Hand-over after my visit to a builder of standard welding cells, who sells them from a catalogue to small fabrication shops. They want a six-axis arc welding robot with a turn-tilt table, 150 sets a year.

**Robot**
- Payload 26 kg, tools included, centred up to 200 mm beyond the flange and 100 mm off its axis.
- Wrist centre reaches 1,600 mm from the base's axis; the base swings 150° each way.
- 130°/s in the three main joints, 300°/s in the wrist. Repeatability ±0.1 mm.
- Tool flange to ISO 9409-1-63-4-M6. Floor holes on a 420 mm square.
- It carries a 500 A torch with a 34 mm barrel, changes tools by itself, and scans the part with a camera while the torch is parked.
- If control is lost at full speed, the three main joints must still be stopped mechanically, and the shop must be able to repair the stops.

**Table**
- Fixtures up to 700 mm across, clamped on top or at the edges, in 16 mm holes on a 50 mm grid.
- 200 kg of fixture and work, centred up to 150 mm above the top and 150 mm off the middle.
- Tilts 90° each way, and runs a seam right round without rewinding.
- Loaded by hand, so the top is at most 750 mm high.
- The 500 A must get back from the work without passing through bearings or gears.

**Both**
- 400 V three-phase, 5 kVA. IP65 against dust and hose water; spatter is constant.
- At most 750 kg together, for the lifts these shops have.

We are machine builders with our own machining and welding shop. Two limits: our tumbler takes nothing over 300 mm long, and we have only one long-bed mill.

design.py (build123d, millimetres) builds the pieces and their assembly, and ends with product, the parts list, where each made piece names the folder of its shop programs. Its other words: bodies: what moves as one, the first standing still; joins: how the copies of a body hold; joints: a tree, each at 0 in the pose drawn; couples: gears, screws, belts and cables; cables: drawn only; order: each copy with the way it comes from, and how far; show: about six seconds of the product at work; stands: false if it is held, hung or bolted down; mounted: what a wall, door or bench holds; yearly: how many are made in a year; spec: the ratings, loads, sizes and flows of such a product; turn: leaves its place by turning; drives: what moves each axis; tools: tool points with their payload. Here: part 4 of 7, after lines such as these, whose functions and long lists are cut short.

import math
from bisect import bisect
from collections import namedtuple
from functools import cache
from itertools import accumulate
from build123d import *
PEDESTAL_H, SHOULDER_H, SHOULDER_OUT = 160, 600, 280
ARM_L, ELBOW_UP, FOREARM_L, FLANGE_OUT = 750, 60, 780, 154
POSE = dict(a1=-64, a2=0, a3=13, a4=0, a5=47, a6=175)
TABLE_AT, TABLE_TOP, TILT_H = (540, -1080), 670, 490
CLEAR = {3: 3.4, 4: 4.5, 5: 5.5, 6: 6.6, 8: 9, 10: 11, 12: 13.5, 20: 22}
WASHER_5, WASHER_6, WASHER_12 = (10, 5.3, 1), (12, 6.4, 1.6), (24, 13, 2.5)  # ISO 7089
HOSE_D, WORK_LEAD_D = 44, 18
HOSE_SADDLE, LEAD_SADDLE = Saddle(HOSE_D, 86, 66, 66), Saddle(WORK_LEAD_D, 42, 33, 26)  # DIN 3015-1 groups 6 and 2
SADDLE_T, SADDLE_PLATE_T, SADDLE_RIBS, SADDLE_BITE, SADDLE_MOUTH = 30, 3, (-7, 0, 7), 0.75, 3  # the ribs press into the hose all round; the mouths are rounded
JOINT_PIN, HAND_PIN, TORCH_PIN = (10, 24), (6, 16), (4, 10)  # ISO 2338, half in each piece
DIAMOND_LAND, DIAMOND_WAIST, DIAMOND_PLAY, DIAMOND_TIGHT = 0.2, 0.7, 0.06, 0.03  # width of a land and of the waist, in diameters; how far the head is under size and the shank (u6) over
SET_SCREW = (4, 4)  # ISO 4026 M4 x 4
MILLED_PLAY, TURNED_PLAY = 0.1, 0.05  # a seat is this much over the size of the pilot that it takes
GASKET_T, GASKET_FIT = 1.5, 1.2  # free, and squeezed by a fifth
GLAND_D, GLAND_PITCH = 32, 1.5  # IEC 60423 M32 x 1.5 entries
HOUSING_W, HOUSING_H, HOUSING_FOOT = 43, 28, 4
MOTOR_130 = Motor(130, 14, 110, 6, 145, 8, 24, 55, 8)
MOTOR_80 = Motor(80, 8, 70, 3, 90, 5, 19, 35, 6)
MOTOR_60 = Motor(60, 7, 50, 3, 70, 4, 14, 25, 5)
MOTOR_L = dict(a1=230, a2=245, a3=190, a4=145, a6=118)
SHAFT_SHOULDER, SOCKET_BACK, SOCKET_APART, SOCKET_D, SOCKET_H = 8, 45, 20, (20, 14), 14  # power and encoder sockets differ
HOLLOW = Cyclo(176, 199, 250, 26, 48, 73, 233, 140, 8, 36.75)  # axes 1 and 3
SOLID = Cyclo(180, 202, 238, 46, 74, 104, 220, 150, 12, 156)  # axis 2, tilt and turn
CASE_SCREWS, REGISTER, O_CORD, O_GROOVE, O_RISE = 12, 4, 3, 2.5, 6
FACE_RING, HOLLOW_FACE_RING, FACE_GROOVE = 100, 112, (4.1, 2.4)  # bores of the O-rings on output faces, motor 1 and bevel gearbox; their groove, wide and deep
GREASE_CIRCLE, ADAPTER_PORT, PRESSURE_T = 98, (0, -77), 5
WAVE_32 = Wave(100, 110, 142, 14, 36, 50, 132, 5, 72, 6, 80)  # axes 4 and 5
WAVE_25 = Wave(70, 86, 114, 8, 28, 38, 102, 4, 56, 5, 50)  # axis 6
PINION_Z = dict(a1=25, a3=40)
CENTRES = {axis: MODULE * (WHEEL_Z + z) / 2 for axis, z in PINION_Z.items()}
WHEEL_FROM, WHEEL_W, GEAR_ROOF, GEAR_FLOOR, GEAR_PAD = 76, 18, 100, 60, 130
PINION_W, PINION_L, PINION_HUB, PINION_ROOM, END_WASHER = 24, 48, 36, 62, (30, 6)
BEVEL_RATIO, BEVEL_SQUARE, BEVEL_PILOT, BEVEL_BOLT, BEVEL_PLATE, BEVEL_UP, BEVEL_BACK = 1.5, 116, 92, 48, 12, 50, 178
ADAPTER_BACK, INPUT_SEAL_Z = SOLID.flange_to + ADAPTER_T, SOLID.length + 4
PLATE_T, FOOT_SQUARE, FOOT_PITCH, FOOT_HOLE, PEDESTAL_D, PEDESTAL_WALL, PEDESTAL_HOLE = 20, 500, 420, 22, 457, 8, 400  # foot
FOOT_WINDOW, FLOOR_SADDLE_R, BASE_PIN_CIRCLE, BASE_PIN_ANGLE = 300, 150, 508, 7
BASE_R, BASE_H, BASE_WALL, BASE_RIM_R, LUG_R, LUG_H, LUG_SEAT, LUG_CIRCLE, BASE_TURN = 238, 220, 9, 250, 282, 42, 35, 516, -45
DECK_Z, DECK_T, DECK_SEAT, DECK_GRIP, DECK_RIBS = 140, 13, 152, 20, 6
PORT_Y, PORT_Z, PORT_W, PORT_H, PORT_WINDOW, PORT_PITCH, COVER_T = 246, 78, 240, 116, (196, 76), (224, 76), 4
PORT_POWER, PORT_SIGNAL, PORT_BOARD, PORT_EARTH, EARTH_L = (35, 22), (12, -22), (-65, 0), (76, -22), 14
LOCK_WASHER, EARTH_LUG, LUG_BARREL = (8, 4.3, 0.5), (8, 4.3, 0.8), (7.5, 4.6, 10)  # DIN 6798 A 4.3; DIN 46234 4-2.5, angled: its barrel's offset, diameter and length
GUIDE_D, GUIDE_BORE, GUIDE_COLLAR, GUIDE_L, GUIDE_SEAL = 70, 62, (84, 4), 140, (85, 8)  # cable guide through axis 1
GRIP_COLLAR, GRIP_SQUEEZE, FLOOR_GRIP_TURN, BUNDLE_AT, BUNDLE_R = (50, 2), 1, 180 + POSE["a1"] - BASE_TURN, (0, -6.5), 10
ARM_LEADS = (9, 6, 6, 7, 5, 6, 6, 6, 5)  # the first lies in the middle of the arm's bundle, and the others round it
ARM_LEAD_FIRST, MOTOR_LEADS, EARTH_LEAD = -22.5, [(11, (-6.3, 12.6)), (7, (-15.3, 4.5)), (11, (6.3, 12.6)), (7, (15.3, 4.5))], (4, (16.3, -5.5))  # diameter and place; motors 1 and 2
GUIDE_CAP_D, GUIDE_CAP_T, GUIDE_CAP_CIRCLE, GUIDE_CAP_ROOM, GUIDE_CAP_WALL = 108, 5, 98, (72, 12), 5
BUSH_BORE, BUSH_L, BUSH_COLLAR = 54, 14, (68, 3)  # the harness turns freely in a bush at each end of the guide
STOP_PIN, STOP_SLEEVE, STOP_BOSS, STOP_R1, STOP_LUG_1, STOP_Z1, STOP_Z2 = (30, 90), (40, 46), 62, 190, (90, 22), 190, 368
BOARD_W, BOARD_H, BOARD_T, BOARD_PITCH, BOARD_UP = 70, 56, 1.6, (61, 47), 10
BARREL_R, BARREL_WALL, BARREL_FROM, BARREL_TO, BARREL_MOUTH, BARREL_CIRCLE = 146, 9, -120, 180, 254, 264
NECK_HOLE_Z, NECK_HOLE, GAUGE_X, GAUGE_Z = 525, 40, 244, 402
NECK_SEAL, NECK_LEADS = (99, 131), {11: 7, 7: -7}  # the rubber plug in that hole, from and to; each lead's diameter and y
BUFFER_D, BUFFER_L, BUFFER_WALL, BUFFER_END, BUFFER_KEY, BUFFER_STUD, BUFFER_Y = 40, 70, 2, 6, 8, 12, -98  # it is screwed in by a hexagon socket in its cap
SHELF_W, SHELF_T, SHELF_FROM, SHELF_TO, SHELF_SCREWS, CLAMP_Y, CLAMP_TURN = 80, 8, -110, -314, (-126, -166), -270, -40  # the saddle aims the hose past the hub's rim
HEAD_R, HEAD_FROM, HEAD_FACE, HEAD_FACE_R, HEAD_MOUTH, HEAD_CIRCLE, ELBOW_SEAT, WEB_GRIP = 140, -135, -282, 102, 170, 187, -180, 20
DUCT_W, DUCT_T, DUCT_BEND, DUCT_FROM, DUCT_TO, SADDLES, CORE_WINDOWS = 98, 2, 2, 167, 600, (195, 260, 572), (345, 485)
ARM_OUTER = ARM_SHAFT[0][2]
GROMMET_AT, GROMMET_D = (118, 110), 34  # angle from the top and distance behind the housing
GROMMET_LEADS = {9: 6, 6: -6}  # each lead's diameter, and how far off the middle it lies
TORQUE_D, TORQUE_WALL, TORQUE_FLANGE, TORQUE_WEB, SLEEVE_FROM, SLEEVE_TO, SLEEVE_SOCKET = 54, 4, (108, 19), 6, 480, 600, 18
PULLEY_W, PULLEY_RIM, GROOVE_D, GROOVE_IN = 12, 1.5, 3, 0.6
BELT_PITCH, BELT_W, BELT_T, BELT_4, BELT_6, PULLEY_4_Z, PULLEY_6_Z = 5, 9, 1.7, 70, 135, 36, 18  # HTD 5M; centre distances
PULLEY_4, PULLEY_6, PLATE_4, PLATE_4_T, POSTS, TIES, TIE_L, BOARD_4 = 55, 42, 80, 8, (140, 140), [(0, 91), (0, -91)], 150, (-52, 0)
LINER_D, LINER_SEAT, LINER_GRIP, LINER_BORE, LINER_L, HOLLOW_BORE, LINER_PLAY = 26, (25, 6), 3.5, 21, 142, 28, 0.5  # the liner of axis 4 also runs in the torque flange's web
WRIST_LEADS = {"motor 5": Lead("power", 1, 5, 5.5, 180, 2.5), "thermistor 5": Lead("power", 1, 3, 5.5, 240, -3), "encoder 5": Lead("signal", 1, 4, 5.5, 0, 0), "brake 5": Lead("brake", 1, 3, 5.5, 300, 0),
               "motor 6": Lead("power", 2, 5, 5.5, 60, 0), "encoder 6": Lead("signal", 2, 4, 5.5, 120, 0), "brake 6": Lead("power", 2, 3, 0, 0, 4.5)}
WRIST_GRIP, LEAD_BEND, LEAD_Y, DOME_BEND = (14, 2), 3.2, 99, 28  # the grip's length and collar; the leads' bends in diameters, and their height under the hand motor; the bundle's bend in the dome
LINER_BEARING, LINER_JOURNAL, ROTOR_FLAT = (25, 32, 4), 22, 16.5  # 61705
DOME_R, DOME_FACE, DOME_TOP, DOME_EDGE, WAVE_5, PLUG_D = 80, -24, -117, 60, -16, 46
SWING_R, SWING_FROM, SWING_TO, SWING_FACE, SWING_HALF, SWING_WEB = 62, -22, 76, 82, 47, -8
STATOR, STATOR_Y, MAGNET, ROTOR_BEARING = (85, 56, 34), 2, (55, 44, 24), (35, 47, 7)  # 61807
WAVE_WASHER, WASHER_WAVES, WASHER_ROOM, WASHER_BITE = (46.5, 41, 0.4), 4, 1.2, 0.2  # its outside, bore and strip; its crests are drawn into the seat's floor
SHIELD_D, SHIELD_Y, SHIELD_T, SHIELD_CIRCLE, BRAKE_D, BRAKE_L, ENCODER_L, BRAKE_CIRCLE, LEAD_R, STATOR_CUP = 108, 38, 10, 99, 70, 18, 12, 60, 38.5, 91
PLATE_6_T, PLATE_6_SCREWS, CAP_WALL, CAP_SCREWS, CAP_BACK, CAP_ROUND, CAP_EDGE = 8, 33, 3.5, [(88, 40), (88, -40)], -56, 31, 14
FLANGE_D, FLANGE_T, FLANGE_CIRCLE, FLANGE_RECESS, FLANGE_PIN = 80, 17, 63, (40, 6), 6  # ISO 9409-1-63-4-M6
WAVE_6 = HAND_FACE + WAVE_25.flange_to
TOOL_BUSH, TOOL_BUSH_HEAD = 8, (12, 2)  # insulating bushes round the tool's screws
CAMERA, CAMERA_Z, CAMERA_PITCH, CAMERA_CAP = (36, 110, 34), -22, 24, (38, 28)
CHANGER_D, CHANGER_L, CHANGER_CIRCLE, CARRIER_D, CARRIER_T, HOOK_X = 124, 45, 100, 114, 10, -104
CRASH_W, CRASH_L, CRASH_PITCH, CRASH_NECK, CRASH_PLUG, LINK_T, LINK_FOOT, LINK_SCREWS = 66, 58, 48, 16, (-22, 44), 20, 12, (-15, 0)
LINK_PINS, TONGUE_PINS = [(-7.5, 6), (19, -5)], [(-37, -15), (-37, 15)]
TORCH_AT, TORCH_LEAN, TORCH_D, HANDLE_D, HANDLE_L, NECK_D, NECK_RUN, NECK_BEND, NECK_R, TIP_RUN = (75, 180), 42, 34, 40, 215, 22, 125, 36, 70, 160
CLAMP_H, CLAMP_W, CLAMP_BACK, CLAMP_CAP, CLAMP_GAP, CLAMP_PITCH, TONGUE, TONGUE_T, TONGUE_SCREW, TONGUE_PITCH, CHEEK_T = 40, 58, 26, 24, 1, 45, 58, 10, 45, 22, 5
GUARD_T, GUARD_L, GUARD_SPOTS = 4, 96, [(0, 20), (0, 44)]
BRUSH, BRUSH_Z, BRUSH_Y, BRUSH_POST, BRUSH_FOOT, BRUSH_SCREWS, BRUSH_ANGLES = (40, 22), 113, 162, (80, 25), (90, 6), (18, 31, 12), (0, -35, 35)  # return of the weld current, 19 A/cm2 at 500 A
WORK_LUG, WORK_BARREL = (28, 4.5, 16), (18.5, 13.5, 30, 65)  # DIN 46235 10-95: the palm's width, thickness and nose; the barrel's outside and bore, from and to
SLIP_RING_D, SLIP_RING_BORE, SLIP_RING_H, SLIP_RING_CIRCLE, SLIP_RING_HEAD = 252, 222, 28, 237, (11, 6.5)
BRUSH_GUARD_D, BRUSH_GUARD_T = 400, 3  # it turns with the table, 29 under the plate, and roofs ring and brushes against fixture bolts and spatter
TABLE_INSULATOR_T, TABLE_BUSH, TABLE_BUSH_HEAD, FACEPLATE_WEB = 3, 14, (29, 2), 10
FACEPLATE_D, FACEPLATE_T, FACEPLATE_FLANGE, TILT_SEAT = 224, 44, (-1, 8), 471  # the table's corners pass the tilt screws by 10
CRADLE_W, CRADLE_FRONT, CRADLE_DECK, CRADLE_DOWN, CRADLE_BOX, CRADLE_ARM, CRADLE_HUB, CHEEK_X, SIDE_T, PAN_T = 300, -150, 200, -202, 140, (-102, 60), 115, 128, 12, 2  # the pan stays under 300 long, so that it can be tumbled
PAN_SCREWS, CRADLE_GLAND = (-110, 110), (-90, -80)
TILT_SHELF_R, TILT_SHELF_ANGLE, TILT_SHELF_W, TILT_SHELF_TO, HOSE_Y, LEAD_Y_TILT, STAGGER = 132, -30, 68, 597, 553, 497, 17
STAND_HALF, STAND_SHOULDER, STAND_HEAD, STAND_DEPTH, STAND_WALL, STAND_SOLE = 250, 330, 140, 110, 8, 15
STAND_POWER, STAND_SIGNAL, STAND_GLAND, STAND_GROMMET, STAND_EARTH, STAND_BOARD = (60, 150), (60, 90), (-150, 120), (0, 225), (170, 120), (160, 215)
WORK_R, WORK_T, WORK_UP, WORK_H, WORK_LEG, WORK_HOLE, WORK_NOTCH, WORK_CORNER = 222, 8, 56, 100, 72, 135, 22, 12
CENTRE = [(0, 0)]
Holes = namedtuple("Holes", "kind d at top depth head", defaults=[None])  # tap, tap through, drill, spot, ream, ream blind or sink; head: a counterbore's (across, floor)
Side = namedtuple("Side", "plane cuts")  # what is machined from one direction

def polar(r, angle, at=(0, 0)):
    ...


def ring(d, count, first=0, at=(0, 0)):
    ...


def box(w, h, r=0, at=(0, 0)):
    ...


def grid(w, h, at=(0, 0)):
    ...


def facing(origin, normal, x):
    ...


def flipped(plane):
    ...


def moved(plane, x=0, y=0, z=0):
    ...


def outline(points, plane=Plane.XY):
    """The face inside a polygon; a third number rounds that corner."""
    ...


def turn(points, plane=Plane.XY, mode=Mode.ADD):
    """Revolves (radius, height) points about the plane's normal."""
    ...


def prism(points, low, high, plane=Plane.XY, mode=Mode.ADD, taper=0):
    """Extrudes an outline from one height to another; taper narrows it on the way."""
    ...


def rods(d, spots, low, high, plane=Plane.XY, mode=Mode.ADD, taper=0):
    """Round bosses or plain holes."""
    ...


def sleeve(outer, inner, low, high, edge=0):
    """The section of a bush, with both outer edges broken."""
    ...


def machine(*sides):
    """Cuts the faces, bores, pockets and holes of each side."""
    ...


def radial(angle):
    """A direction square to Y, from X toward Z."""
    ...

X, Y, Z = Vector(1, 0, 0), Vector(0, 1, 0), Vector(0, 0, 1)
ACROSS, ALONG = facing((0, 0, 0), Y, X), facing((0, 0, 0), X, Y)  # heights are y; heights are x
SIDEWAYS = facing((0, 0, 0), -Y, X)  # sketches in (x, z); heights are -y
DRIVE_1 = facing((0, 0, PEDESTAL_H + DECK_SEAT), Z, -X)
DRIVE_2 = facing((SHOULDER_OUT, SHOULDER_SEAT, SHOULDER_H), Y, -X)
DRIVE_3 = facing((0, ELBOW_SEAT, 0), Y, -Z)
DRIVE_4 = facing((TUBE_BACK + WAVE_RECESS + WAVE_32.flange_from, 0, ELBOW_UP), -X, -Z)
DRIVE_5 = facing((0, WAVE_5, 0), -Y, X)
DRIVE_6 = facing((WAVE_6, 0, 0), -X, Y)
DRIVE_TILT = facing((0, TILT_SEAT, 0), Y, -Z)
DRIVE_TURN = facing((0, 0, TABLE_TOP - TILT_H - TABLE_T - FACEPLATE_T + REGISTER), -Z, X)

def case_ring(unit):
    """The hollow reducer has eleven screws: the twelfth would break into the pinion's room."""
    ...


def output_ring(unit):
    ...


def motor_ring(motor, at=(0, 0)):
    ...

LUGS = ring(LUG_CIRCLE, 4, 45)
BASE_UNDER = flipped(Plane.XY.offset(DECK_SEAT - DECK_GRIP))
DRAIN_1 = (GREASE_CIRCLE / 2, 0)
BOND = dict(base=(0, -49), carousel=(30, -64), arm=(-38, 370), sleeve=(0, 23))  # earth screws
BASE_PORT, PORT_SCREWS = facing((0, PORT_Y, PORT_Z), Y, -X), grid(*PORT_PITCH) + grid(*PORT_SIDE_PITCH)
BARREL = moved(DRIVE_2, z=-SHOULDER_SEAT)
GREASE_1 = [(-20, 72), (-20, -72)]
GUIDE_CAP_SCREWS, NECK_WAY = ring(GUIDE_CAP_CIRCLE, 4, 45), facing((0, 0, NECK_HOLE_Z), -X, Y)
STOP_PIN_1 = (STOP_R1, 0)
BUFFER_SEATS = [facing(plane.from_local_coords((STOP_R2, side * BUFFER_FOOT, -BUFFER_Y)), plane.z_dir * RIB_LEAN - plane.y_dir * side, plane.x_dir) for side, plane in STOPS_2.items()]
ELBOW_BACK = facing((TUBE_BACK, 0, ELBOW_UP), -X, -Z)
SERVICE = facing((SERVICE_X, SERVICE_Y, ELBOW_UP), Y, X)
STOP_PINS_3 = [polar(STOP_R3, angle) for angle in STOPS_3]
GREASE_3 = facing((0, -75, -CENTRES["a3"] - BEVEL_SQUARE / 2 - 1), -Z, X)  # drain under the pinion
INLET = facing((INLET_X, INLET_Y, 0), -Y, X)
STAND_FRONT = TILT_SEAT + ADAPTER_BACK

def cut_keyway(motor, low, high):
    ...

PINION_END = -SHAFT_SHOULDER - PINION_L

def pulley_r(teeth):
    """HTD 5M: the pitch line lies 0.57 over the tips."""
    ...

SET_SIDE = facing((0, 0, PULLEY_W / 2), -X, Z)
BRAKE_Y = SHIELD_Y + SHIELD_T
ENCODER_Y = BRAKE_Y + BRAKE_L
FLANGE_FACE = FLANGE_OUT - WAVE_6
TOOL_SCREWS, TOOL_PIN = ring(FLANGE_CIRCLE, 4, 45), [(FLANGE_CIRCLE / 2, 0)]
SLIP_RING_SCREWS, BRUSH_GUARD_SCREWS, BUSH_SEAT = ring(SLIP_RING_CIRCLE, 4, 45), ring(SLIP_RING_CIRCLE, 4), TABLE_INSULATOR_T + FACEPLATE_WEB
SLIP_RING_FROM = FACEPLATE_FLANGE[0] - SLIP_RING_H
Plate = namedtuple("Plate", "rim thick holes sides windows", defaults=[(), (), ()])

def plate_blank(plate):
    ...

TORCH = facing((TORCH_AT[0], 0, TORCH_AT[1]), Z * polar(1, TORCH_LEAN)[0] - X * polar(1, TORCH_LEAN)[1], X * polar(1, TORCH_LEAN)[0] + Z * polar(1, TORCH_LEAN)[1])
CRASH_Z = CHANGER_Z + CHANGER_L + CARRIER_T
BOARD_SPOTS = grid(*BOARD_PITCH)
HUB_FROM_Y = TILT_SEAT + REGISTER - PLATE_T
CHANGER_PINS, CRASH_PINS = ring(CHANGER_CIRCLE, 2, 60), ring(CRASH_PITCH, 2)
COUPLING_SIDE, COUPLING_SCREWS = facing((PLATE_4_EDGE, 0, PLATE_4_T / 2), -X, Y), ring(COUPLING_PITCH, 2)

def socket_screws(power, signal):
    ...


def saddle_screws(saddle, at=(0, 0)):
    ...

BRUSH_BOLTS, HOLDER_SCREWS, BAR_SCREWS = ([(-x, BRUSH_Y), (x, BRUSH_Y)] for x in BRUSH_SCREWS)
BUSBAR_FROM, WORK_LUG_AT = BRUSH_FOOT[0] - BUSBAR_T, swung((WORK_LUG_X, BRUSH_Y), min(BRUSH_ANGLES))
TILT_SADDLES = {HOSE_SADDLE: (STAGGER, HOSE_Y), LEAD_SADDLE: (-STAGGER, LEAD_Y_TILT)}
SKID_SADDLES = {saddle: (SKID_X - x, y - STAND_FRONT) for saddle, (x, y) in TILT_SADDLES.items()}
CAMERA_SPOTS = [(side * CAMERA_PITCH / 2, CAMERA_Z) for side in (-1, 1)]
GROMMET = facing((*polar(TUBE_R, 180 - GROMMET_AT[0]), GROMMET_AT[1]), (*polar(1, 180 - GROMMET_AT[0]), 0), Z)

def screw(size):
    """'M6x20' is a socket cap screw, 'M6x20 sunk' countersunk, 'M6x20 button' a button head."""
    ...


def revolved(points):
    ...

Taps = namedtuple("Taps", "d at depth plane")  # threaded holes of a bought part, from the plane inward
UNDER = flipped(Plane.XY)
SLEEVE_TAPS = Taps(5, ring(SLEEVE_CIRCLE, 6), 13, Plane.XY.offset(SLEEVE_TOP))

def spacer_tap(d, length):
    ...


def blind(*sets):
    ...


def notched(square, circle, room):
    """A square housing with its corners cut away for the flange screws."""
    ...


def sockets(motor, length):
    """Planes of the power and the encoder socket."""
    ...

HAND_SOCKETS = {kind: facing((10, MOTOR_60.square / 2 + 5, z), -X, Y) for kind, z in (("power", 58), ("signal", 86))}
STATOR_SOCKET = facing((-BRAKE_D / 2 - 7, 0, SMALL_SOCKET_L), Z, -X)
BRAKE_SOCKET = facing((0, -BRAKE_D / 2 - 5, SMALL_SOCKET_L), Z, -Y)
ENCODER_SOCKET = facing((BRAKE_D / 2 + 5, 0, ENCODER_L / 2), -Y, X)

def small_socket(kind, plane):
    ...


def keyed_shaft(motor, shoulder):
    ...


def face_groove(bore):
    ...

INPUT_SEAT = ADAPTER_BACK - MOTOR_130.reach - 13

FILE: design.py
BEVEL_INPUT = facing((0, BEVEL_BACK, BEVEL_UP), Y, -Z)
BEVEL_TAPS = Taps(8, motor_ring(MOTOR_130), 19, BEVEL_INPUT)


def make_bevel_housing():
    side = facing((0, 112, BEVEL_UP), Z, X)
    with BuildPart() as piece:
        prism(box(BEVEL_SQUARE, BEVEL_SQUARE, 10), 0, BEVEL_PLATE)
        prism(notched(BEVEL_SQUARE - 2, BEVEL_BOLT * 8 ** 0.5, 10), BEVEL_PLATE, 2 * BEVEL_UP)
        rods(BEVEL_PILOT - 0.03, CENTRE, -MOTOR_130.rise, 0)
        prism(box(2 * BEVEL_UP - 4, 74, 8), 50 - BEVEL_BACK, -72, BEVEL_INPUT)
        prism(box(112, 112, 14), -72, -20, BEVEL_INPUT)
        prism(box(MOTOR_130.square, MOTOR_130.square, 13), -20, 0, BEVEL_INPUT)
        for way in (1, -1):
            prism(box(60, 30, 5, (0, 20)), way * 60, way * 51, side, Mode.SUBTRACT)
        rods(CLEAR[8], grid(2 * BEVEL_BOLT, 2 * BEVEL_BOLT), 0, BEVEL_PLATE, mode=Mode.SUBTRACT)
        turn([(0, -MOTOR_130.rise), (15.05, -MOTOR_130.rise), (15.05, 9.9), (31, 9.9), (31, 24.1), (15.05, 24.1), (15.05, 90.1), (0, 90.1)], mode=Mode.SUBTRACT)
        turn([(0, 0), (MOTOR_130.pilot / 2, 0), (MOTOR_130.pilot / 2, -7), (20.05, -7), (20.05, 32.1 - BEVEL_BACK), (24, 32.1 - BEVEL_BACK), (24, 14 - BEVEL_BACK), (0, 14 - BEVEL_BACK)], BEVEL_INPUT, Mode.SUBTRACT)
        blind(BEVEL_TAPS)
        face_groove(FACE_RING)
    return piece.part


def make_bevel_output():
    with BuildPart() as piece:
        turn([(0, -SHAFT_SHOULDER), (15, -SHAFT_SHOULDER), (15, 10), (30.5, 10), (30.5, 24), (15, 24), (15, 90), (0, 90)])
        keyed_shaft(MOTOR_130, -SHAFT_SHOULDER)
    return piece.part


def make_bevel_input():
    with BuildPart() as piece:
        turn([(0, 15.5 - BEVEL_BACK), (14, 15.5 - BEVEL_BACK), (23.5, 32 - BEVEL_BACK), (20, 32 - BEVEL_BACK), (20, -SHAFT_SHOULDER), (MOTOR_130.shaft / 2, -SHAFT_SHOULDER), (MOTOR_130.shaft / 2, -58), (0, -58)])
        cut_keyway(MOTOR_130, -58, 0)
    return piece.part


def make_race(size, outer):
    bore, across, wide = size
    middle, gap = (bore + across) / 4, (across - bore) / 12
    if outer:
        return revolved([(across / 2, 0), (across / 2, wide), (middle + gap, wide), (middle + gap, 0.75 * wide), (middle + 1.6 * gap, 0.5 * wide), (middle + gap, 0.25 * wide), (middle + gap, 0)])
    return revolved([(bore / 2, 0), (middle - gap, 0), (middle - gap, 0.25 * wide), (middle + gap - 0.03, 0.26 * wide), (middle + 1.6 * gap - 0.03, 0.5 * wide), (middle + gap - 0.03, 0.74 * wide), (middle - gap, 0.75 * wide), (middle - gap, wide), (bore / 2, wide)])


def make_lip_seal(shaft, across, wide):
    """DIN 3760 A; its lip is drawn 0.3 into the shaft."""
    r, lip = across / 2 + 0.1, shaft / 2 - 0.3
    return revolved([(r, 0), (r, wide), (lip + 1.5, wide), (lip + 1.5, wide / 2), (lip, 2), (lip + 1, 1), (lip + 3.5, 1.5), (lip + 3.5, wide - 2), (r - 2, wide - 2), (r - 2, 0)])


def make_o_ring(bore, cord):
    with BuildPart() as piece:
        Torus((bore + cord) / 2, cord / 2)
    return piece.part


def make_belt(teeth, centres):
    """Its teeth are left off."""
    r = pulley_r(teeth)
    with BuildPart() as piece:
        with BuildSketch(Plane.XY.offset((PULLEY_W - BELT_W) / 2)):
            with Locations((centres / 2, 0)):
                SlotCenterToCenter(centres, 2 * (r + BELT_T))
                SlotCenterToCenter(centres, 2 * r, mode=Mode.SUBTRACT)
        extrude(amount=BELT_W)
    return piece.part


def make_brake_body():
    with BuildPart() as piece:
        turn([(22.1, 0), (BRAKE_D / 2, 0), (BRAKE_D / 2, BRAKE_L), (22.1, BRAKE_L), (22.1, 6.1), (27.1, 6.1), (27.1, 2.9), (22.1, 2.9)])
        rods(CLEAR[4], ring(BRAKE_CIRCLE, 3), 0, BRAKE_L, mode=Mode.SUBTRACT)
        small_socket("brake", BRAKE_SOCKET)
    return piece.part


def make_brake_disc():
    with BuildPart() as piece:
        turn([(ROTOR_BEARING[0] / 2, 1), (22, 1), (22, 3), (27, 3), (27, 6), (22, 6), (22, 12), (ROTOR_BEARING[0] / 2, 12)])
        prism(box(14, 2, 0, (0, ROTOR_FLAT + TURNED_PLAY + 1)), 1, 12)
    return piece.part


CODE_TAP = Taps(SET_SCREW[0], CENTRE, 5, facing((0, 22, 4.5), Y, Z))


def make_encoder_head():
    with BuildPart() as piece:
        turn([(22.3, 0), (BRAKE_D / 2, 0), (BRAKE_D / 2, ENCODER_L), (LINER_SEAT[0] / 2, ENCODER_L), (LINER_SEAT[0] / 2, ENCODER_L - LINER_GRIP), (22.3, ENCODER_L - LINER_GRIP)])
        rods(CLEAR[4], ring(BRAKE_CIRCLE, 3), 0, ENCODER_L, mode=Mode.SUBTRACT)
        rods(5, CENTRE, 0, BRAKE_D / 2, CODE_TAP.plane, Mode.SUBTRACT)  # way to the code ring's set screw
        small_socket("signal", ENCODER_SOCKET)
    return piece.part


def make_code_ring():
    with BuildPart() as piece:
        turn(sleeve(44, ROTOR_BEARING[0], 1, 8))
        blind(CODE_TAP)
    return piece.part


def make_motor_ring(size):
    """The frameless motor's stator, or its magnet ring."""
    return revolved(sleeve(size[0], size[1], 0, size[2], 0.5))


def make_buffer():
    r, cap = BUFFER_D / 2, BUFFER_L - BUFFER_END
    with BuildPart() as piece:
        turn([(0, -BUFFER_STUD), (5, -BUFFER_STUD), (5, 0), (r, 0), (r, BUFFER_L, 3), (0, BUFFER_L)])
        rods(BUFFER_D - 2 * BUFFER_WALL, CENTRE, BUFFER_END, cap, mode=Mode.SUBTRACT)  # the bead that starts the first fold is left off
        prism(ring(BUFFER_KEY / math.cos(math.radians(30)), 6), cap, BUFFER_L, mode=Mode.SUBTRACT)
    return piece.part


def make_stop_sleeve(size, pin):
    """Stretched over its pin."""
    return revolved(sleeve(size[0], pin[0] - 0.4, 0, size[1], 1))


def make_saddle(saddle):
    """One half, on its back; the hose runs along x."""
    r, end, mouth = saddle.bore / 2, SADDLE_T / 2, SADDLE_MOUTH
    ribs = [point for x in SADDLE_RIBS for point in ((r, x - 1.5), (r - SADDLE_BITE, x - 0.5), (r - SADDLE_BITE, x + 0.5), (r, x + 1.5))]
    with BuildPart() as piece:
        prism(box(SADDLE_T, saddle.length, 2), 0, saddle.high / 2)
        turn([(0, -end), (r + mouth, -end), (r + mouth / 3, mouth / 3 - end), (r, mouth - end), *ribs, (r, end - mouth), (r + mouth / 3, end - mouth / 3), (r + mouth, end), (0, end)], moved(ALONG, y=saddle.high / 2), Mode.SUBTRACT)
        rods(CLEAR[6], saddle_screws(saddle), 0, saddle.high, mode=Mode.SUBTRACT)
    return piece.part


def make_saddle_plate(saddle):
    return plate_blank(Plate(box(SADDLE_T, saddle.length, 2), SADDLE_PLATE_T, [(CLEAR[6], saddle_screws(saddle))]))


def arm_lead_angle(k):
    return ARM_LEAD_FIRST + 360 * k / (len(ARM_LEADS) - 1)


ARM_LEAD_SPOTS = [polar(BUNDLE_R * (k > 0), arm_lead_angle(k), BUNDLE_AT) for k in range(len(ARM_LEADS))]


def lead_grip(section, leads):
    """Split rubber, with a hole (diameter, place) for each lead; its slits are left off."""
    heights = [z for _, z, *_ in section]
    with BuildPart() as piece:
        turn(section)
        for d, spot in leads:
            rods(d, [spot], min(heights), max(heights), mode=Mode.SUBTRACT)
    return piece.part


def make_harness_grip():
    r, (collar, thick), end = HOSE_D / 2 + GRIP_SQUEEZE, GRIP_COLLAR, SADDLE_T / 2
    half = [(r, end), (collar / 2, end), (r, end + thick), (0, end + thick)]
    return lead_grip([(x, -z) for x, z in half[::-1]] + half, [*MOTOR_LEADS, EARTH_LEAD, *zip(ARM_LEADS, ARM_LEAD_SPOTS)])


def make_neck_seal():
    return lead_grip(sleeve(NECK_HOLE + 2 * GRIP_SQUEEZE, 0, -NECK_SEAL[1], -NECK_SEAL[0], 1), [(d, (y, 0)) for d, y in NECK_LEADS.items()])


def make_wrist_grip():
    r, (length, collar) = (LINER_BORE + GRIP_SQUEEZE) / 2, WRIST_GRIP
    return lead_grip([(0, -length), (r - 1, -length), (r, 2 - length), (r, 0), (LINER_SEAT[0] / 2, 0), (LINER_SEAT[0] / 2, collar), (0, collar)], [(lead.d, polar(lead.r, lead.angle)) for lead in WRIST_LEADS.values()])


def make_nut(d, across, high):
    with BuildPart() as piece:
        prism(ring(across / math.cos(math.pi / 6), 6), 0, high)
        rods(d, CENTRE, 0, high, mode=Mode.SUBTRACT)
    return piece.part


def make_work_lug():
    """Its palm lies under height 0, and its barrel runs along y."""
    (wide, thick, nose), (outer, bore, start, end) = WORK_LUG, WORK_BARREL
    barrel = moved(ACROSS, y=outer / 2)
    with BuildPart() as piece:
        prism([(-wide / 2, -nose, 8), (wide / 2, -nose, 8), (wide / 2, nose), (outer / 4, start), (-outer / 4, start), (-wide / 2, nose)], -thick, 0)
        turn([(0, nose + 4), (outer / 2 - 0.2, start - 2), (outer / 2 - 0.2, end), (bore / 2, end), (bore / 2, start + 2), (0, start + 2)], barrel)
        rods(10.5, CENTRE, -thick, 0, mode=Mode.SUBTRACT)
    return piece.part


def make_spacer(d, across, length, stud):
    with BuildPart() as piece:
        prism(ring(across / math.cos(math.pi / 6), 6), 0, length)
        rods(d, CENTRE, -stud, 0)
        blind(spacer_tap(d, length))
    return piece.part


def make_screw_plug(d, length):
    with BuildPart() as piece:
        turn([(0, -length), (d / 2, -length), (d / 2, 0), (d / 2 + 3, 0), (d / 2 + 3, 3), (0, 3)])
        prism(ring(0.58 * d, 6), 3, -2, mode=Mode.SUBTRACT)
    return piece.part


def make_blanking_plug():
    r = GLAND_D / 2 + 0.2
    return revolved([(r - 1, -8), (r, -6), (r, 0), (PLUG_D / 2, 0), (PLUG_D / 2, 3, 2), (0, 4), (0, 0), (r - 3, 0), (r - 3, -8)])


def make_grommet():
    r = GROMMET_D / 2 + 0.3
    with BuildPart() as piece:
        turn([(0, -COVER_T), (r, -COVER_T), (r, 0), (r + 5, 0), (r + 5, 3, 2), (0, 3)])
        for d, x in GROMMET_LEADS.items():
            rods(d, [(x, 0)], -COVER_T, 3, mode=Mode.SUBTRACT)
    return piece.part


def make_harness_bush():
    r, bore, (collar, high) = GUIDE_BORE / 2 + 0.04, BUSH_BORE / 2, BUSH_COLLAR
    return revolved([(bore, -BUSH_L, 2), (r - 0.6, -BUSH_L), (r, 1.5 - BUSH_L), (r, 0), (collar / 2, 0), (collar / 2, high), (bore, high, 5)])


def make_set_screw():
    d, length = SET_SCREW
    with BuildPart() as piece:
        turn([(0, -length), (0.39 * d, -length), (d / 2, 0.12 * d - length), (d / 2, 0), (0, 0)])
        prism(ring(d / 2 / math.cos(math.pi / 6), 6), 0, -1.5, mode=Mode.SUBTRACT)
    return piece.part


def make_push_ring():
    return revolved(sleeve(34, LINER_SEAT[0], 0, 0.8))


def make_insulating_bush(screw_d, across, head, length):
    (d, t), bore = head, screw_d / 2 + 0.05
    return revolved([(bore, -length), (across / 2, -length), (across / 2, 0), (d / 2, 0), (d / 2, t), (bore, t)])


HOLDER_Y = (SLIP_RING_D / 2 + 3, 166)


def make_brush_holder():
    (foot, thick), (near, far), (wide, high) = BRUSH_FOOT, HOLDER_Y, BRUSH
    with BuildPart() as piece:
        prism(box(*BRUSH_POST, 3, (0, BRUSH_Y)), foot, foot + thick)
        prism(box(wide + 6, far - near, 2, (0, (near + far) / 2)), foot + thick, BRUSH_Z + high / 2 + 3)
        prism(box(wide + 0.1, high + 0.1, 0, (0, BRUSH_Z)), -near, 14 - far, SIDEWAYS, Mode.SUBTRACT)
        rods(CLEAR[6], HOLDER_SCREWS, foot, foot + thick, mode=Mode.SUBTRACT)
    return piece.part


def make_brush():
    """The holder's spring presses it on the slip ring."""
    with BuildPart() as piece:
        prism(box(*BRUSH, 0, (0, BRUSH_Z)), 5 - SLIP_RING_D / 2, 14 - HOLDER_Y[1], SIDEWAYS)
        rods(SLIP_RING_D + 0.04, CENTRE, 0, 2 * BRUSH_Z, mode=Mode.SUBTRACT)
    return piece.part


def make_work_plug():
    return revolved([(0, 0), (12, 0), (17, 40), (17, 85), (6.5, 85), (6.5, 110), (0, 110)])


def make_sensor_plug():
    return revolved([(0, 0), (8, 0), (11, 14), (11, 48), (13, 48), (13, 66), (0, 66)])


def make_panel_socket(socket):
    long, wide = socket.window
    with BuildPart() as piece:
        prism(box(socket.length, HOUSING_W, 4), 0, HOUSING_FOOT)
        rods(CLEAR[4], grid(*socket.pitch), 0, HOUSING_FOOT, mode=Mode.SUBTRACT)
        prism(box(long + 12, HOUSING_W, 5), HOUSING_FOOT, HOUSING_H)
        prism(box(long + 26, 20, 3), HOUSING_H - 10, HOUSING_H - 2)  # locking levers
        prism(box(long, wide, 3), 12, HOUSING_H, mode=Mode.SUBTRACT)
        prism(box(long - 4, wide - 8, 2), -14, 0)
        prism(box(4, 4, 0, (long / 2 - 1, 8)), 12, HOUSING_H - 2)  # its key
        for d, columns, rows, pitch, x in socket.contacts:
            rods(d, [(x + spot.position.X, spot.position.Y) for spot in GridLocations(pitch, pitch, columns, rows).local_locations], 12, 22)
    return piece.part


FITTING_L = 38


def make_conduit_fitting():
    with BuildPart() as piece:
        prism(ring(HOSE_D + 14, 8), 0, 10)
        turn([(GLAND_D / 2 - 3, -12), (GLAND_D / 2, -12), (GLAND_D / 2, 0), (HOSE_D / 2 + 4, 0), (HOSE_D / 2 + 4, FITTING_L, 2), (GLAND_D / 2 - 3, FITTING_L)])
        turn([(0, -12), (GLAND_D / 2 - 3, -12), (GLAND_D / 2 - 3, 12), (HOSE_D / 2 + 0.5, 16), (HOSE_D / 2 + 0.5, FITTING_L), (0, FITTING_L)], mode=Mode.SUBTRACT)
    return piece.part


PLUG_EXIT = (40, 0, 26)


def make_motor_plug(socket):
    r = socket / 2
    with BuildPart() as piece:
        turn([(0, 3), (r + 3, 3), (r + 3, 16), (r + 1, 16), (r + 1, PLUG_EXIT[2] + r + 1, 6), (0, PLUG_EXIT[2] + r + 1)])
        turn([(0, 0), (r - 0.5, 0), (r - 0.5, 26), (r + 0.5, 26), (r + 0.5, 36), (r - 2.5, PLUG_EXIT[0]), (0, PLUG_EXIT[0])], facing((0, 0, PLUG_EXIT[2]), X, Y))
        rods(socket, CENTRE, 3, SOCKET_H, mode=Mode.SUBTRACT)
    return piece.part


CRASH_SOCKET, CRASH_STUB, CRASH_EXIT = facing((CRASH_PLUG[0], -CRASH_W / 2, CRASH_PLUG[1]), -Y, -Z), (10, 10), (24, 0, 18)


def make_collision_plug():
    with BuildPart() as piece:
        turn([(0, 2), (7, 2), (7, 11), (6, 11), (6, 25, 3), (0, 25)])
        turn([(0, 0), (5, 0), (5, 14), (3.5, CRASH_EXIT[0]), (0, CRASH_EXIT[0])], facing((0, 0, CRASH_EXIT[2]), X, Y))
        rods(CRASH_STUB[0], CENTRE, 2, CRASH_STUB[1], mode=Mode.SUBTRACT)
    return piece.part


def make_washer(outer, bore, thick):
    return revolved(sleeve(outer, bore, 0, thick))


def make_wave_washer():
    outer, bore, strip = WAVE_WASHER
    high, steps = WASHER_ROOM + WASHER_BITE, [k / 12 for k in range(13)]
    with BuildPart() as wave:
        loft([outline(box((outer - bore) / 2, strip, 0, ((outer + bore) / 4, (high + (high - strip) * math.sin(math.tau * t)) / 2)), Plane.XZ).rotate(Axis.Z, 360 * t / WASHER_WAVES) for t in steps])
    with BuildPart() as piece:
        with PolarLocations(0, WASHER_WAVES):
            add(wave.part)
    return piece.part


def make_earth_lug():
    (outer, bore, thick), (off, barrel, length) = EARTH_LUG, LUG_BARREL
    with BuildPart() as piece:
        rods(outer, CENTRE, 0, thick)
        prism(box(off, barrel - 1, 0, (off / 2, 0)), 0, thick)
        rods(barrel, [(off, 0)], 0, length)
        rods(bore, CENTRE, 0, thick, mode=Mode.SUBTRACT)
    return piece.part


def make_dowel(d, length):
    return revolved(sleeve(d, 0, 0, length, d / 10))


def make_diamond_pin(d, length):
    """Its upper half is the round shank, which is pressed in; the lower is the head, relieved along x."""
    r, head, edge, land = (d + DIAMOND_TIGHT) / 2, (d - DIAMOND_PLAY) / 2, d / 10, DIAMOND_LAND * d / 2
    with BuildPart() as piece:
        turn([(0, 0), (head - edge, 0), (head, edge), (head, length / 2), (r, length / 2), (r, length - edge), (r - edge, length), (0, length)])
        for side in (-1, 1):
            prism([(side * x, y) for x, y in ((DIAMOND_WAIST * r, 0), (land, r), (d, r), (d, -r), (land, -r))], 0, length / 2, mode=Mode.SUBTRACT)
    return piece.part


CHANGER_SEAT, MODULE_W, CHANGER_TAPS = 17, 56, Taps(6, ring(CHANGER_CIRCLE, 4), 13, Plane.XY.offset(CHANGER_L))


def make_tool_changer():
    r = CHANGER_D / 2
    with BuildPart() as piece:
        turn([(FLANGE_RECESS[0] / 2, 0), (r - 4, 0), (r, 4), (r, 23), (r - 1.5, 24), (r, 25), (r, CHANGER_L - 4), (r - 6, CHANGER_L), (0, CHANGER_L), (0, 5), (FLANGE_RECESS[0] / 2, 5)])
        for low, high in ((5, 22), (26, 41)):  # signal modules
            prism(box(50, MODULE_W, 4, (r + 14, 0)), low, high)
        machine(Side(Plane.XY.offset(CHANGER_L), [Holes("drill", TOOL_BUSH + 0.4, TOOL_SCREWS, 0, CHANGER_L, (TOOL_BUSH_HEAD[0] + 1, CHANGER_SEAT - CHANGER_L))]))
        blind(CHANGER_TAPS)
        rods(TORCH_PIN[0] + 0.02, CHANGER_PINS, CHANGER_L - 6, CHANGER_L, mode=Mode.SUBTRACT)
        rods(FLANGE_PIN + 0.02, TOOL_PIN, 0, 7, mode=Mode.SUBTRACT)
    return piece.part


CRASH_SIDE = facing((-CRASH_W / 2, 0, 0), -X, -Y)
CRASH_TAPS = [Taps(5, grid(CRASH_PITCH, CRASH_PITCH), 13, UNDER), Taps(6, [(x, 0) for x in LINK_SCREWS], 15, Plane.XY.offset(CRASH_L + CRASH_NECK)), Taps(5, GUARD_SPOTS, 10, CRASH_SIDE)]
CAMERA_TAPS = Taps(5, [(y, 0) for y, _ in CAMERA_SPOTS], 12, flipped(ALONG))


def make_collision_box():
    with BuildPart() as piece:
        prism(box(CRASH_W, CRASH_W, 5), 0, CRASH_L - 6)
        prism(box(CRASH_W, CRASH_W, 9), CRASH_L - 5, CRASH_L)
        turn([(0, CRASH_L - 6), (28, CRASH_L - 6), (28, CRASH_L), (20, CRASH_L), *((20 + 3 * (k % 2), CRASH_L + 1.5 * k) for k in range(1, 7)), (24, CRASH_L + 9), (24, CRASH_L + CRASH_NECK), (0, CRASH_L + CRASH_NECK)])
        for spot in grid(CRASH_W - 14, CRASH_W - 14):  # the lid's screws
            add(screw("M3x6 button").moved(Pos(*spot, CRASH_L)))
        rods(CRASH_STUB[0], CENTRE, -1, CRASH_STUB[1], CRASH_SOCKET)
        rods(TORCH_PIN[0] + 0.02, CRASH_PINS, 0, 6, mode=Mode.SUBTRACT)
        rods(TORCH_PIN[0] + 0.02, LINK_PINS, CRASH_L + CRASH_NECK - 6, CRASH_L + CRASH_NECK, mode=Mode.SUBTRACT)
        blind(*CRASH_TAPS)
    return piece.part


def make_stereo_camera():
    deep, wide, high = CAMERA
    with BuildPart() as piece:
        prism(box(deep, wide, 4, (deep / 2, 0)), -high / 2, high / 2)
        for k in range(-4, 2):  # cooling ribs
            prism(box(8, 5, 0, (deep, 12 * k)), -high, high, mode=Mode.SUBTRACT)
        for y in (-40, 40):
            turn([(0, high / 2), (12, high / 2), (12, high / 2 + 7), (9.5, high / 2 + 7), (9.5, high / 2 + 4), (0, high / 2 + 5)], moved(Plane.XY, deep / 2, y))
        blind(CAMERA_TAPS)
    return piece.part


def make_camera_cap():
    return revolved([(0, 0), (CAMERA_CAP[1] / 2, 0), (CAMERA_CAP[1] / 2, 3, 2), (0, 3)])


NUT_FROM, NUT_TO, NOZZLE_L, STICK_OUT, HANDLE_SCREW = 28, 62, 66, 15, -35
TIP = facing(Vector(0, 0, NECK_RUN) + (TIP_WAY := Z * polar(1, NECK_BEND)[0] - X * polar(1, NECK_BEND)[1]) * TIP_RUN, TIP_WAY, Y)


def make_torch_body():
    r = HANDLE_D / 2
    with BuildPart() as piece:
        turn([(4, -HANDLE_L), (r - 1, -HANDLE_L), (r + 1, 25 - HANDLE_L), (r + 1, -70, 20), (r - 1, -44), (TORCH_D / 2, -44), (TORCH_D / 2, NUT_FROM), (15, NUT_FROM), (15, NUT_FROM + 16), (4, NUT_FROM + 16)])
        rods(TORCH_PIN[0] + 0.02, CENTRE, -TORCH_D / 2, 6 - TORCH_D / 2, ALONG, Mode.SUBTRACT)  # index hole
        for side in (SIDEWAYS, ACROSS):  # the screws of the handle's shell
            seat = facing(Z * HANDLE_SCREW + side.z_dir * (TORCH_D / 2 - 2.5), side.z_dir, X)
            rods(9, CENTRE, 0, 5, seat, Mode.SUBTRACT)
            add(screw("M4x6 button").moved(seat.location))
    return piece.part


def make_torch_collar():
    with BuildPart() as piece:
        turn(sleeve(HANDLE_D, TORCH_D, CLAMP_H / 2 + 1, NUT_FROM, 1))
        turn(sleeve(HANDLE_D, HANDLE_D - 2, NUT_FROM - 4, NUT_FROM - 3), mode=Mode.SUBTRACT)
    return piece.part


def make_torch_nut():
    with BuildPart() as piece:
        turn([(15, NUT_FROM), (19, NUT_FROM), (19, NUT_TO - 18), (24, NUT_TO - 17), (24, NUT_TO, 2), (NECK_D / 2, NUT_TO), (NECK_D / 2, NUT_FROM + 22), (15, NUT_FROM + 22)])
        rods(4, ring(48, 20), NUT_TO - 14, NUT_TO, mode=Mode.SUBTRACT)
    return piece.part

def make_torch_neck():
    back = STICK_OUT + NOZZLE_L - 16
    with BuildPart() as piece:
        with BuildLine() as path:
            FilletPolyline((0, 0, NUT_FROM + 22), (0, 0, NECK_RUN), TIP.from_local_coords((0, 0, -back)), radius=NECK_R)
        with BuildSketch(Plane.XY.offset(NUT_FROM + 22)):
            Circle(NECK_D / 2)
            Circle(4, mode=Mode.SUBTRACT)
        sweep(path=path.line)
        turn(sleeve(29.8, 8, NUT_FROM + 16, NUT_FROM + 22))
    return piece.part


def make_gas_nozzle():
    low = -STICK_OUT - NOZZLE_L
    return revolved([(NECK_D / 2, low), (13, low), (13, -STICK_OUT - 20), (9.5, -STICK_OUT), (8, -STICK_OUT), (NECK_D / 2, -STICK_OUT - 20)])


def make_contact_tip():
    low = 16 - STICK_OUT - NOZZLE_L
    return revolved([(0, low), (7, low), (7, low + 18), (4, low + 20), (4, -STICK_OUT - 6), (2.5, -STICK_OUT - 1), (0.6, -STICK_OUT - 1), (0.6, 0), (0, 0)])


def make_hose_plug():
    return revolved([(0, 0), (19, 0), (24, 70), (24, 100), (28, 100), (28, 128), (14, 128), (14, 145), (0, 145)])


def make_workpiece():
    """The carrier plate that is being welded: a star with eight angle lugs."""
    leg = WORK_LEG / 2 ** 0.5
    tip, thick = WORK_R + 11, WORK_T * 2 ** 0.5
    with BuildPart() as piece:
        prism([polar(r, 45 * k + a) + (edge,) for k in range(8) for r, a, edge in ((tip - thick + 2, 0, 20), ((tip - thick + 2) * 0.765, 22.5, 0))], WORK_UP, WORK_UP + WORK_T)
        rods(WORK_HOLE, CENTRE, 0, WORK_H, mode=Mode.SUBTRACT)
        rods(2 * WORK_NOTCH, ring(2 * WORK_R * 0.75, 8, 22.5), 0, WORK_H, mode=Mode.SUBTRACT)
        with BuildPart(mode=Mode.PRIVATE) as lug:
            prism([(tip - leg, -leg), (tip, 0, 26), (tip - leg, leg), (tip - leg - thick / 2, leg - thick / 2), (tip - thick, 0, 26 - WORK_T), (tip - leg - thick / 2, thick / 2 - leg)], 0, WORK_H)
            fillet(lug.edges().group_by(Axis.Z)[-1].sort_by(SortBy.LENGTH)[:2], WORK_CORNER)
        with PolarLocations(0, 8):
            add(lug.part)
    return piece.part


# ---- Where each link and drive stands
def at(frame, plane=Plane.XY, x=0, y=0, z=0, spin=0):
    return frame * plane.location * Pos(x, y, z) * Rot(0, 0, spin)


def over(frame, spots, z, flip=False):
    """Places of screws whose heads bear at height z: they point down, or up when flipped."""
    return [frame * Pos(x, y, z) * Rot(180 * flip, 0, 0) for x, y in spots]


BASE = Pos(0, 0, PEDESTAL_H) * Rot(0, 0, BASE_TURN)
CAROUSEL = Rot(0, 0, POSE["a1"])
ARM = CAROUSEL * Pos(SHOULDER_OUT, 0, SHOULDER_H) * Rot(0, POSE["a2"], 0)
ELBOW = ARM * Pos(0, 0, ARM_L) * Rot(0, POSE["a3"], 0)
WRIST = ELBOW * Pos(FOREARM_L, 0, ELBOW_UP) * Rot(POSE["a4"], 0, 0)
SWING = WRIST * Rot(0, POSE["a5"], 0)
TOOL = SWING * Pos(FLANGE_OUT, 0, 0) * Rot(0, 90, 0) * Rot(0, 0, POSE["a6"])
STAND = Pos(TABLE_AT[0], TABLE_AT[1] + STAND_FRONT, 0)
CRADLE = Pos(*TABLE_AT, TILT_H)
TABLE = Pos(*TABLE_AT, TABLE_TOP)

CASE_1, CASE_2, CASE_3, CASE_4, CASE_5, CASE_6 = (at(*pair) for pair in ((CAROUSEL, DRIVE_1), (CAROUSEL, DRIVE_2), (ELBOW, DRIVE_3), (ELBOW, DRIVE_4), (WRIST, DRIVE_5), (SWING, DRIVE_6)))
CASE_TILT, CASE_TURN = at(CRADLE, DRIVE_TILT), at(CRADLE, DRIVE_TURN, spin=90)
CARTRIDGES = [CASE_2, CASE_TILT, CASE_TURN]
OUTPUT_1, OUTPUT_3 = BASE * Pos(0, 0, DECK_SEAT), at(ARM * Pos(0, 0, ARM_L), DRIVE_3)
OUTPUT_4, OUTPUT_5, OUTPUT_6 = CASE_4 * Rot(0, 0, -POSE["a4"]), at(SWING, DRIVE_5), at(TOOL, UNDER, z=FLANGE_FACE)
GEARBOX = CASE_3 * Pos(CENTRES["a3"], 0, GEAR_PAD)
MOTOR_1, MOTOR_3 = at(CASE_1, x=CENTRES["a1"], z=GEAR_PAD, spin=-90), at(GEARBOX, BEVEL_INPUT)
MOTOR_2, MOTOR_TILT, MOTOR_TURN = (case * Pos(0, 0, ADAPTER_BACK) for case in CARTRIDGES)
DECK_4, DECK_6 = CASE_4 * Pos(0, 0, PLATE_4 + PLATE_4_T), CASE_6 * Pos(BELT_6, 0, WAVE_6 - SWING_FACE)
MOTOR_4, MOTOR_6 = at(DECK_4, x=BELT_4, spin=180), DECK_6 * Pos(0, 0, PLATE_6_T)
SHAFT_1, SHAFT_3 = MOTOR_1 * Rot(0, 0, 90), GEARBOX * Rot(0, 0, 180 / PINION_Z["a3"])
WASHERS = [at(shaft, UNDER, z=-PINION_END) for shaft in (SHAFT_1, SHAFT_3)]
PORT, PAD = at(BASE, BASE_PORT, z=GASKET_FIT), CAROUSEL * Pos(0, 0, DRIVE_1.origin.Z + GEAR_PAD)
BUFFERS = [at(CAROUSEL, plane) for plane in BUFFER_SEATS]
STOP_1, ELBOW_STOPS = at(CAROUSEL * Pos(*STOP_PIN_1, STOP_Z2), UNDER), over(at(ELBOW, SIDEWAYS), STOP_PINS_3, -ELBOW_SEAT - HOLLOW.flange_to)
ON_SHELF, ON_FLOOR = at(PAD, y=CLAMP_Y, z=SHELF_T, spin=CLAMP_TURN), BASE * Pos(0, -FLOOR_SADDLE_R, PLATE_T - PEDESTAL_H)
ON_ARM = [at(ARM, facing((0, ARM_OUTER, z), -Y, Z)) for z in SADDLES]
ON_CRADLE = at(CRADLE, facing(radial(TILT_SHELF_ANGLE) * TILT_SHELF_R, radial(TILT_SHELF_ANGLE), radial(TILT_SHELF_ANGLE - 90)))
TILT_CLAMPS = {saddle: [ON_CRADLE * Pos(*TILT_SADDLES[saddle], SIDE_T), STAND * Pos(*SKID_SADDLES[saddle], PLATE_T)] for saddle in TILT_SADDLES}
OPEN_CLAMPS = [ON_SHELF, ON_FLOOR, *TILT_CLAMPS[HOSE_SADDLE]]  # on the arm, the duct is the saddles' cover plate
CAP_1 = PAD * Pos(0, 0, GASKET_FIT)
GRIPS = [at(ON_FLOOR * Pos(0, 0, HOSE_SADDLE.high / 2), flipped(ALONG), spin=FLOOR_GRIP_TURN), CAP_1 * Pos(0, 0, GUIDE_CAP_ROOM[1] + SADDLE_T / 2)]
LID_2, LID_3, LID_SERVICE = at(CAROUSEL, BARREL, z=BARREL_TO + GASKET_FIT), at(ARM, SIDEWAYS, 0, ARM_L, GASKET_FIT - HEAD_FACE), at(ELBOW, SERVICE, z=GASKET_FIT, spin=90)
UNDER_LID = Pos(0, 0, -GASKET_FIT)
HOOD, CONE, TUBE = at(ELBOW, ELBOW_BACK), ELBOW * Pos(0, 0, ELBOW_UP), at(WRIST, ALONG, z=-FOREARM_L)
ROTOR_5, HAND = at(SWING, ACROSS), at(SWING, ALONG)
CARRIER, CRASH, GUN = TOOL * Pos(0, 0, CRASH_Z - CARRIER_T), TOOL * Pos(0, 0, CRASH_Z), at(TOOL, TORCH)
JAW = GUN * Rot(180, 0, 0)
CHEEK = at(JAW, ACROSS, z=LINK_T / 2 + TONGUE_T)
STAND_BACK, HUB_PLATE = at(STAND, facing((0, STAND_DEPTH + GASKET_FIT, 0), Y, -X)), at(CRADLE, facing((0, HUB_FROM_Y, 0), Y, -X))
FACEPLATE, PAN = at(CASE_TURN, UNDER), CRADLE * Pos(0, 0, CRADLE_DOWN - PAN_T)
FITTINGS = [at(CONE, INLET), at(CRADLE, ALONG, *CRADLE_GLAND, CHEEK_X + SIDE_T), STAND_BACK * Pos(*STAND_GLAND, COVER_T)]
PLUGS = [at(place, plane, spin=spin * side) for place, motor, length, spin in (
    (MOTOR_1, MOTOR_130, MOTOR_L["a1"], 180), (MOTOR_2, MOTOR_130, MOTOR_L["a2"], 180), (MOTOR_3, MOTOR_130, MOTOR_L["a3"], 180), (MOTOR_4, MOTOR_80, MOTOR_L["a4"], 135),
    (MOTOR_TILT, MOTOR_130, MOTOR_L["a3"], 0), (MOTOR_TURN, MOTOR_130, MOTOR_L["a3"], 180)) for plane, side in zip(sockets(motor, length), (1, -1))]
HOSE_END, SENSOR_END, WORK_END = (at(Pos(x, 100, r), ACROSS) for x, r in ((900, 28), (970, 13), (830, 17)))  # the plugs lie at the wire feeder and the cabinet
PULLEYS = [CASE_6 * Pos(0, 0, PULLEY_6), at(CASE_6 * Pos(BELT_6, 0, PULLEY_6 + PULLEY_W), UNDER), at(at(CASE_4, x=BELT_4, z=PULLEY_4 + PULLEY_W, spin=180), UNDER)]
SET_SCREWS = [at(place, SET_SIDE, z=motor.shaft / 2 + SET_SCREW[1]) for place, motor in zip(PULLEYS, (MOTOR_60, MOTOR_60, MOTOR_80))]
BRAKE_5, ENCODER_5 = ROTOR_5 * Pos(0, 0, BRAKE_Y), ROTOR_5 * Pos(0, 0, ENCODER_Y)
SET_SCREWS += [at(ENCODER_5, CODE_TAP.plane, z=ROTOR_FLAT + SET_SCREW[1] - CODE_TAP.plane.origin.Y)]
WRIST_PLUGS = dict(power=[at(BRAKE_5, STATOR_SOCKET), at(MOTOR_6, HAND_SOCKETS["power"])], signal=[at(ENCODER_5, ENCODER_SOCKET), at(MOTOR_6, HAND_SOCKETS["signal"])], brake=[at(BRAKE_5, BRAKE_SOCKET)])
BOARD_FEET = [at(PORT * Pos(*PORT_BOARD), UNDER, spin=90), at(DECK_4, x=BOARD_4[0], spin=90), at(STAND_BACK * Pos(*STAND_BOARD), UNDER)]
BRUSHES = [CRADLE * Rot(0, 0, angle) for angle in BRUSH_ANGLES]
TERMINAL = at(CRADLE, Plane.XY, *WORK_LUG_AT, BUSBAR_FROM, min(BRUSH_ANGLES))
LINERS = [CASE_4 * Pos(0, 0, PLATE_4), ROTOR_5 * Pos(0, 0, ENCODER_Y + ENCODER_L - LINER_GRIP)]
LINER_MOUTH = LINERS[1] * Pos(0, 0, LINER_SEAT[1])
GROMMETS = [at(HOOD, GROMMET, spin=180), at(STAND_BACK, Plane.XY, *STAND_GROMMET, COVER_T, 180)]
EARTHS = [at(PORT * Pos(*PORT_EARTH), UNDER), at(STAND_BACK * Pos(*STAND_EARTH), UNDER)]
EARTH_SEATS = [*(post * Pos(0, 0, EARTH_L) for post in EARTHS), at(BASE, BASE_UNDER, *BOND["base"]), PAD * Pos(*BOND["carousel"]), at(ARM, SIDEWAYS, *BOND["arm"], -ARM_OUTER), at(TUBE, Plane.XY, *BOND["sleeve"], SLEEVE_TO, 180)]
EARTH_BODIES = ("frame", "frame", "frame", "carousel", "upper arm", "wrist")
EARTH_LUGS = [seat * Pos(0, 0, LOCK_WASHER[2]) for seat in EARTH_SEATS]
# Each reducer has a plug on both sides: one takes the grease while the other is open
GREASE_PLUGS = [*over(PAD, GREASE_1, 0), at(CASE_2, UNDER, z=WEB_GRIP), at(ELBOW, GREASE_3), at(HUB_PLATE, UNDER), FACEPLATE * Pos(0, 0, FACEPLATE_T - REGISTER + 8),
                *(case * Pos(*ADAPTER_PORT, ADAPTER_BACK) for case in CARTRIDGES), at(OUTPUT_3, UNDER, z=WEB_GRIP), at(BASE, BASE_UNDER, *DRAIN_1)]


def motor_screws(place, motor):
    return over(place, motor_ring(motor), motor.plate)


def halves(saddle, places):
    return [half for place in places for half in (place, place * Pos(0, 0, saddle.high) * Rot(180, 0, 0))]


def clamp_screws(saddle, place):
    return over(place, saddle_screws(saddle), saddle.high + SADDLE_PLATE_T)


def output_screws(place, unit, grip):
    return over(place, output_ring(unit), -grip, True)


# Every screwed joint: its screw, the body that carries it, and the screws' places. All are set with thread locker; those of the reducers and the wrist are class 12.9
SCREWED = {
    "base": ("M20x55", "frame", over(BASE, LUGS, LUG_SEAT)),
    "connector plate": ("M5x12 button", "frame", over(PORT, PORT_SCREWS, COVER_T)),
    **{f"board {n}": ("M3x6 button", body, over(place, BOARD_SPOTS, BOARD_UP + BOARD_T)) for n, body, place in zip((1, 2, 3), ("frame", "elbow", "frame"), BOARD_FEET)},
    **{f"earth {n + 1}": ("M4x10 button", EARTH_BODIES[n], over(lug, CENTRE, EARTH_LUG[2])) for n, lug in enumerate(EARTH_LUGS)},
    "sockets 1": ("M4x8", "frame", over(PORT, socket_screws(PORT_POWER, PORT_SIGNAL), COVER_T + HOUSING_FOOT)),
    "sockets 2": ("M4x8", "frame", over(STAND_BACK, socket_screws(STAND_POWER, STAND_SIGNAL), COVER_T + HOUSING_FOOT)),
    **{f"{name} saddle": ("M6x80", body, clamp_screws(HOSE_SADDLE, place)) for name, body, place in zip(("shelf", "floor", "cradle", "skid"), ("carousel", "frame", "cradle", "frame"), OPEN_CLAMPS)},
    **{f"{name} lead saddle": ("M6x45", body, clamp_screws(LEAD_SADDLE, place)) for name, body, place in zip(("cradle", "skid"), ("cradle", "frame"), TILT_CLAMPS[LEAD_SADDLE])},
    "guide cap": ("M4x14", "carousel", over(CAP_1, GUIDE_CAP_SCREWS, GUIDE_CAP_T)),
    "coupling": ("M4x14", "elbow", over(at(CASE_4 * Pos(0, 0, PLATE_4), COUPLING_SIDE), COUPLING_SCREWS, 4)),
    "output 1": ("M12x40", "frame", output_screws(OUTPUT_1, HOLLOW, WEB_GRIP)),
    "output 2": ("M12x45", "upper arm", output_screws(CASE_2, SOLID, WEB_GRIP + PRESSURE_T)),
    "output 3": ("M12x45", "upper arm", output_screws(OUTPUT_3, HOLLOW, WEB_GRIP + PRESSURE_T)),
    "output 4": ("M6x20", "wrist", output_screws(OUTPUT_4, WAVE_32, 9)),
    "output 5": ("M6x20", "swing", output_screws(OUTPUT_5, WAVE_32, SWING_WEB - WAVE_5)),
    "output 6": ("M5x20", "flange", output_screws(OUTPUT_6, WAVE_25, FLANGE_FACE - 6)),
    "output tilt": ("M12x35", "cradle", output_screws(CASE_TILT, SOLID, PLATE_T - REGISTER)),
    "output turn": ("M12x35", "table", output_screws(CASE_TURN, SOLID, BUSH_SEAT + TABLE_BUSH_HEAD[1] + WASHER_12[2])),  # 20 kN each on the laminate, which holds 2700 Nm
    "slip ring": ("M6x30", "table", over(FACEPLATE, SLIP_RING_SCREWS, SLIP_RING_FROM + SLIP_RING_HEAD[1], True)),
    "brush guard": ("M5x10 button", "table", over(FACEPLATE, BRUSH_GUARD_SCREWS, FACEPLATE_FLANGE[1] + BRUSH_GUARD_T)),
    **{f"case {n}": ("M10x40", body, over(place, case_ring(HOLLOW), HOLLOW.flange_from, True)) for n, body, place in ((1, "carousel", CASE_1), (3, "elbow", CASE_3))},
    **{f"wheel {n}": ("M5x20", f"wheel {n}", over(place, SLEEVE_TAPS.at, WHEEL_FROM + WHEEL_W - 5)) for n, place in ((1, CASE_1), (3, CASE_3))},
    **{f"pinion {n}": ("M8x25 sunk", body, over(place, CENTRE, END_WASHER[1])) for n, body, place in zip((1, 3), ("rotor 1", "pinion 3"), WASHERS)},
    **{f"case {n}": ("M10x100", body, over(place, case_ring(SOLID), SOLID.flange_from, True)) for n, body, place in zip((2, "tilt", "turn"), ("carousel", "frame", "cradle"), CARTRIDGES)},
    **{f"input {n}": ("M8x30", f"rotor {n}", over(place, CENTRE, INPUT_SEAT, True)) for n, place in zip((2, "tilt", "turn"), CARTRIDGES)},
    **{f"motor {n}": ("M8x30", body, motor_screws(place, MOTOR_130)) for n, body, place in ((1, "carousel", MOTOR_1), (3, "elbow", MOTOR_3))},
    **{f"motor {n}": ("M8x25", body, motor_screws(place, MOTOR_130)) for n, body, place in ((2, "carousel", MOTOR_2), ("tilt", "frame", MOTOR_TILT), ("turn", "cradle", MOTOR_TURN))},
    "barrel cover": ("M5x12 button", "carousel", over(LID_2, ring(BARREL_CIRCLE, 6), COVER_T)),
    "shelf": ("M8x16", "carousel", over(PAD, [(0, y) for y in SHELF_SCREWS], SHELF_T)),
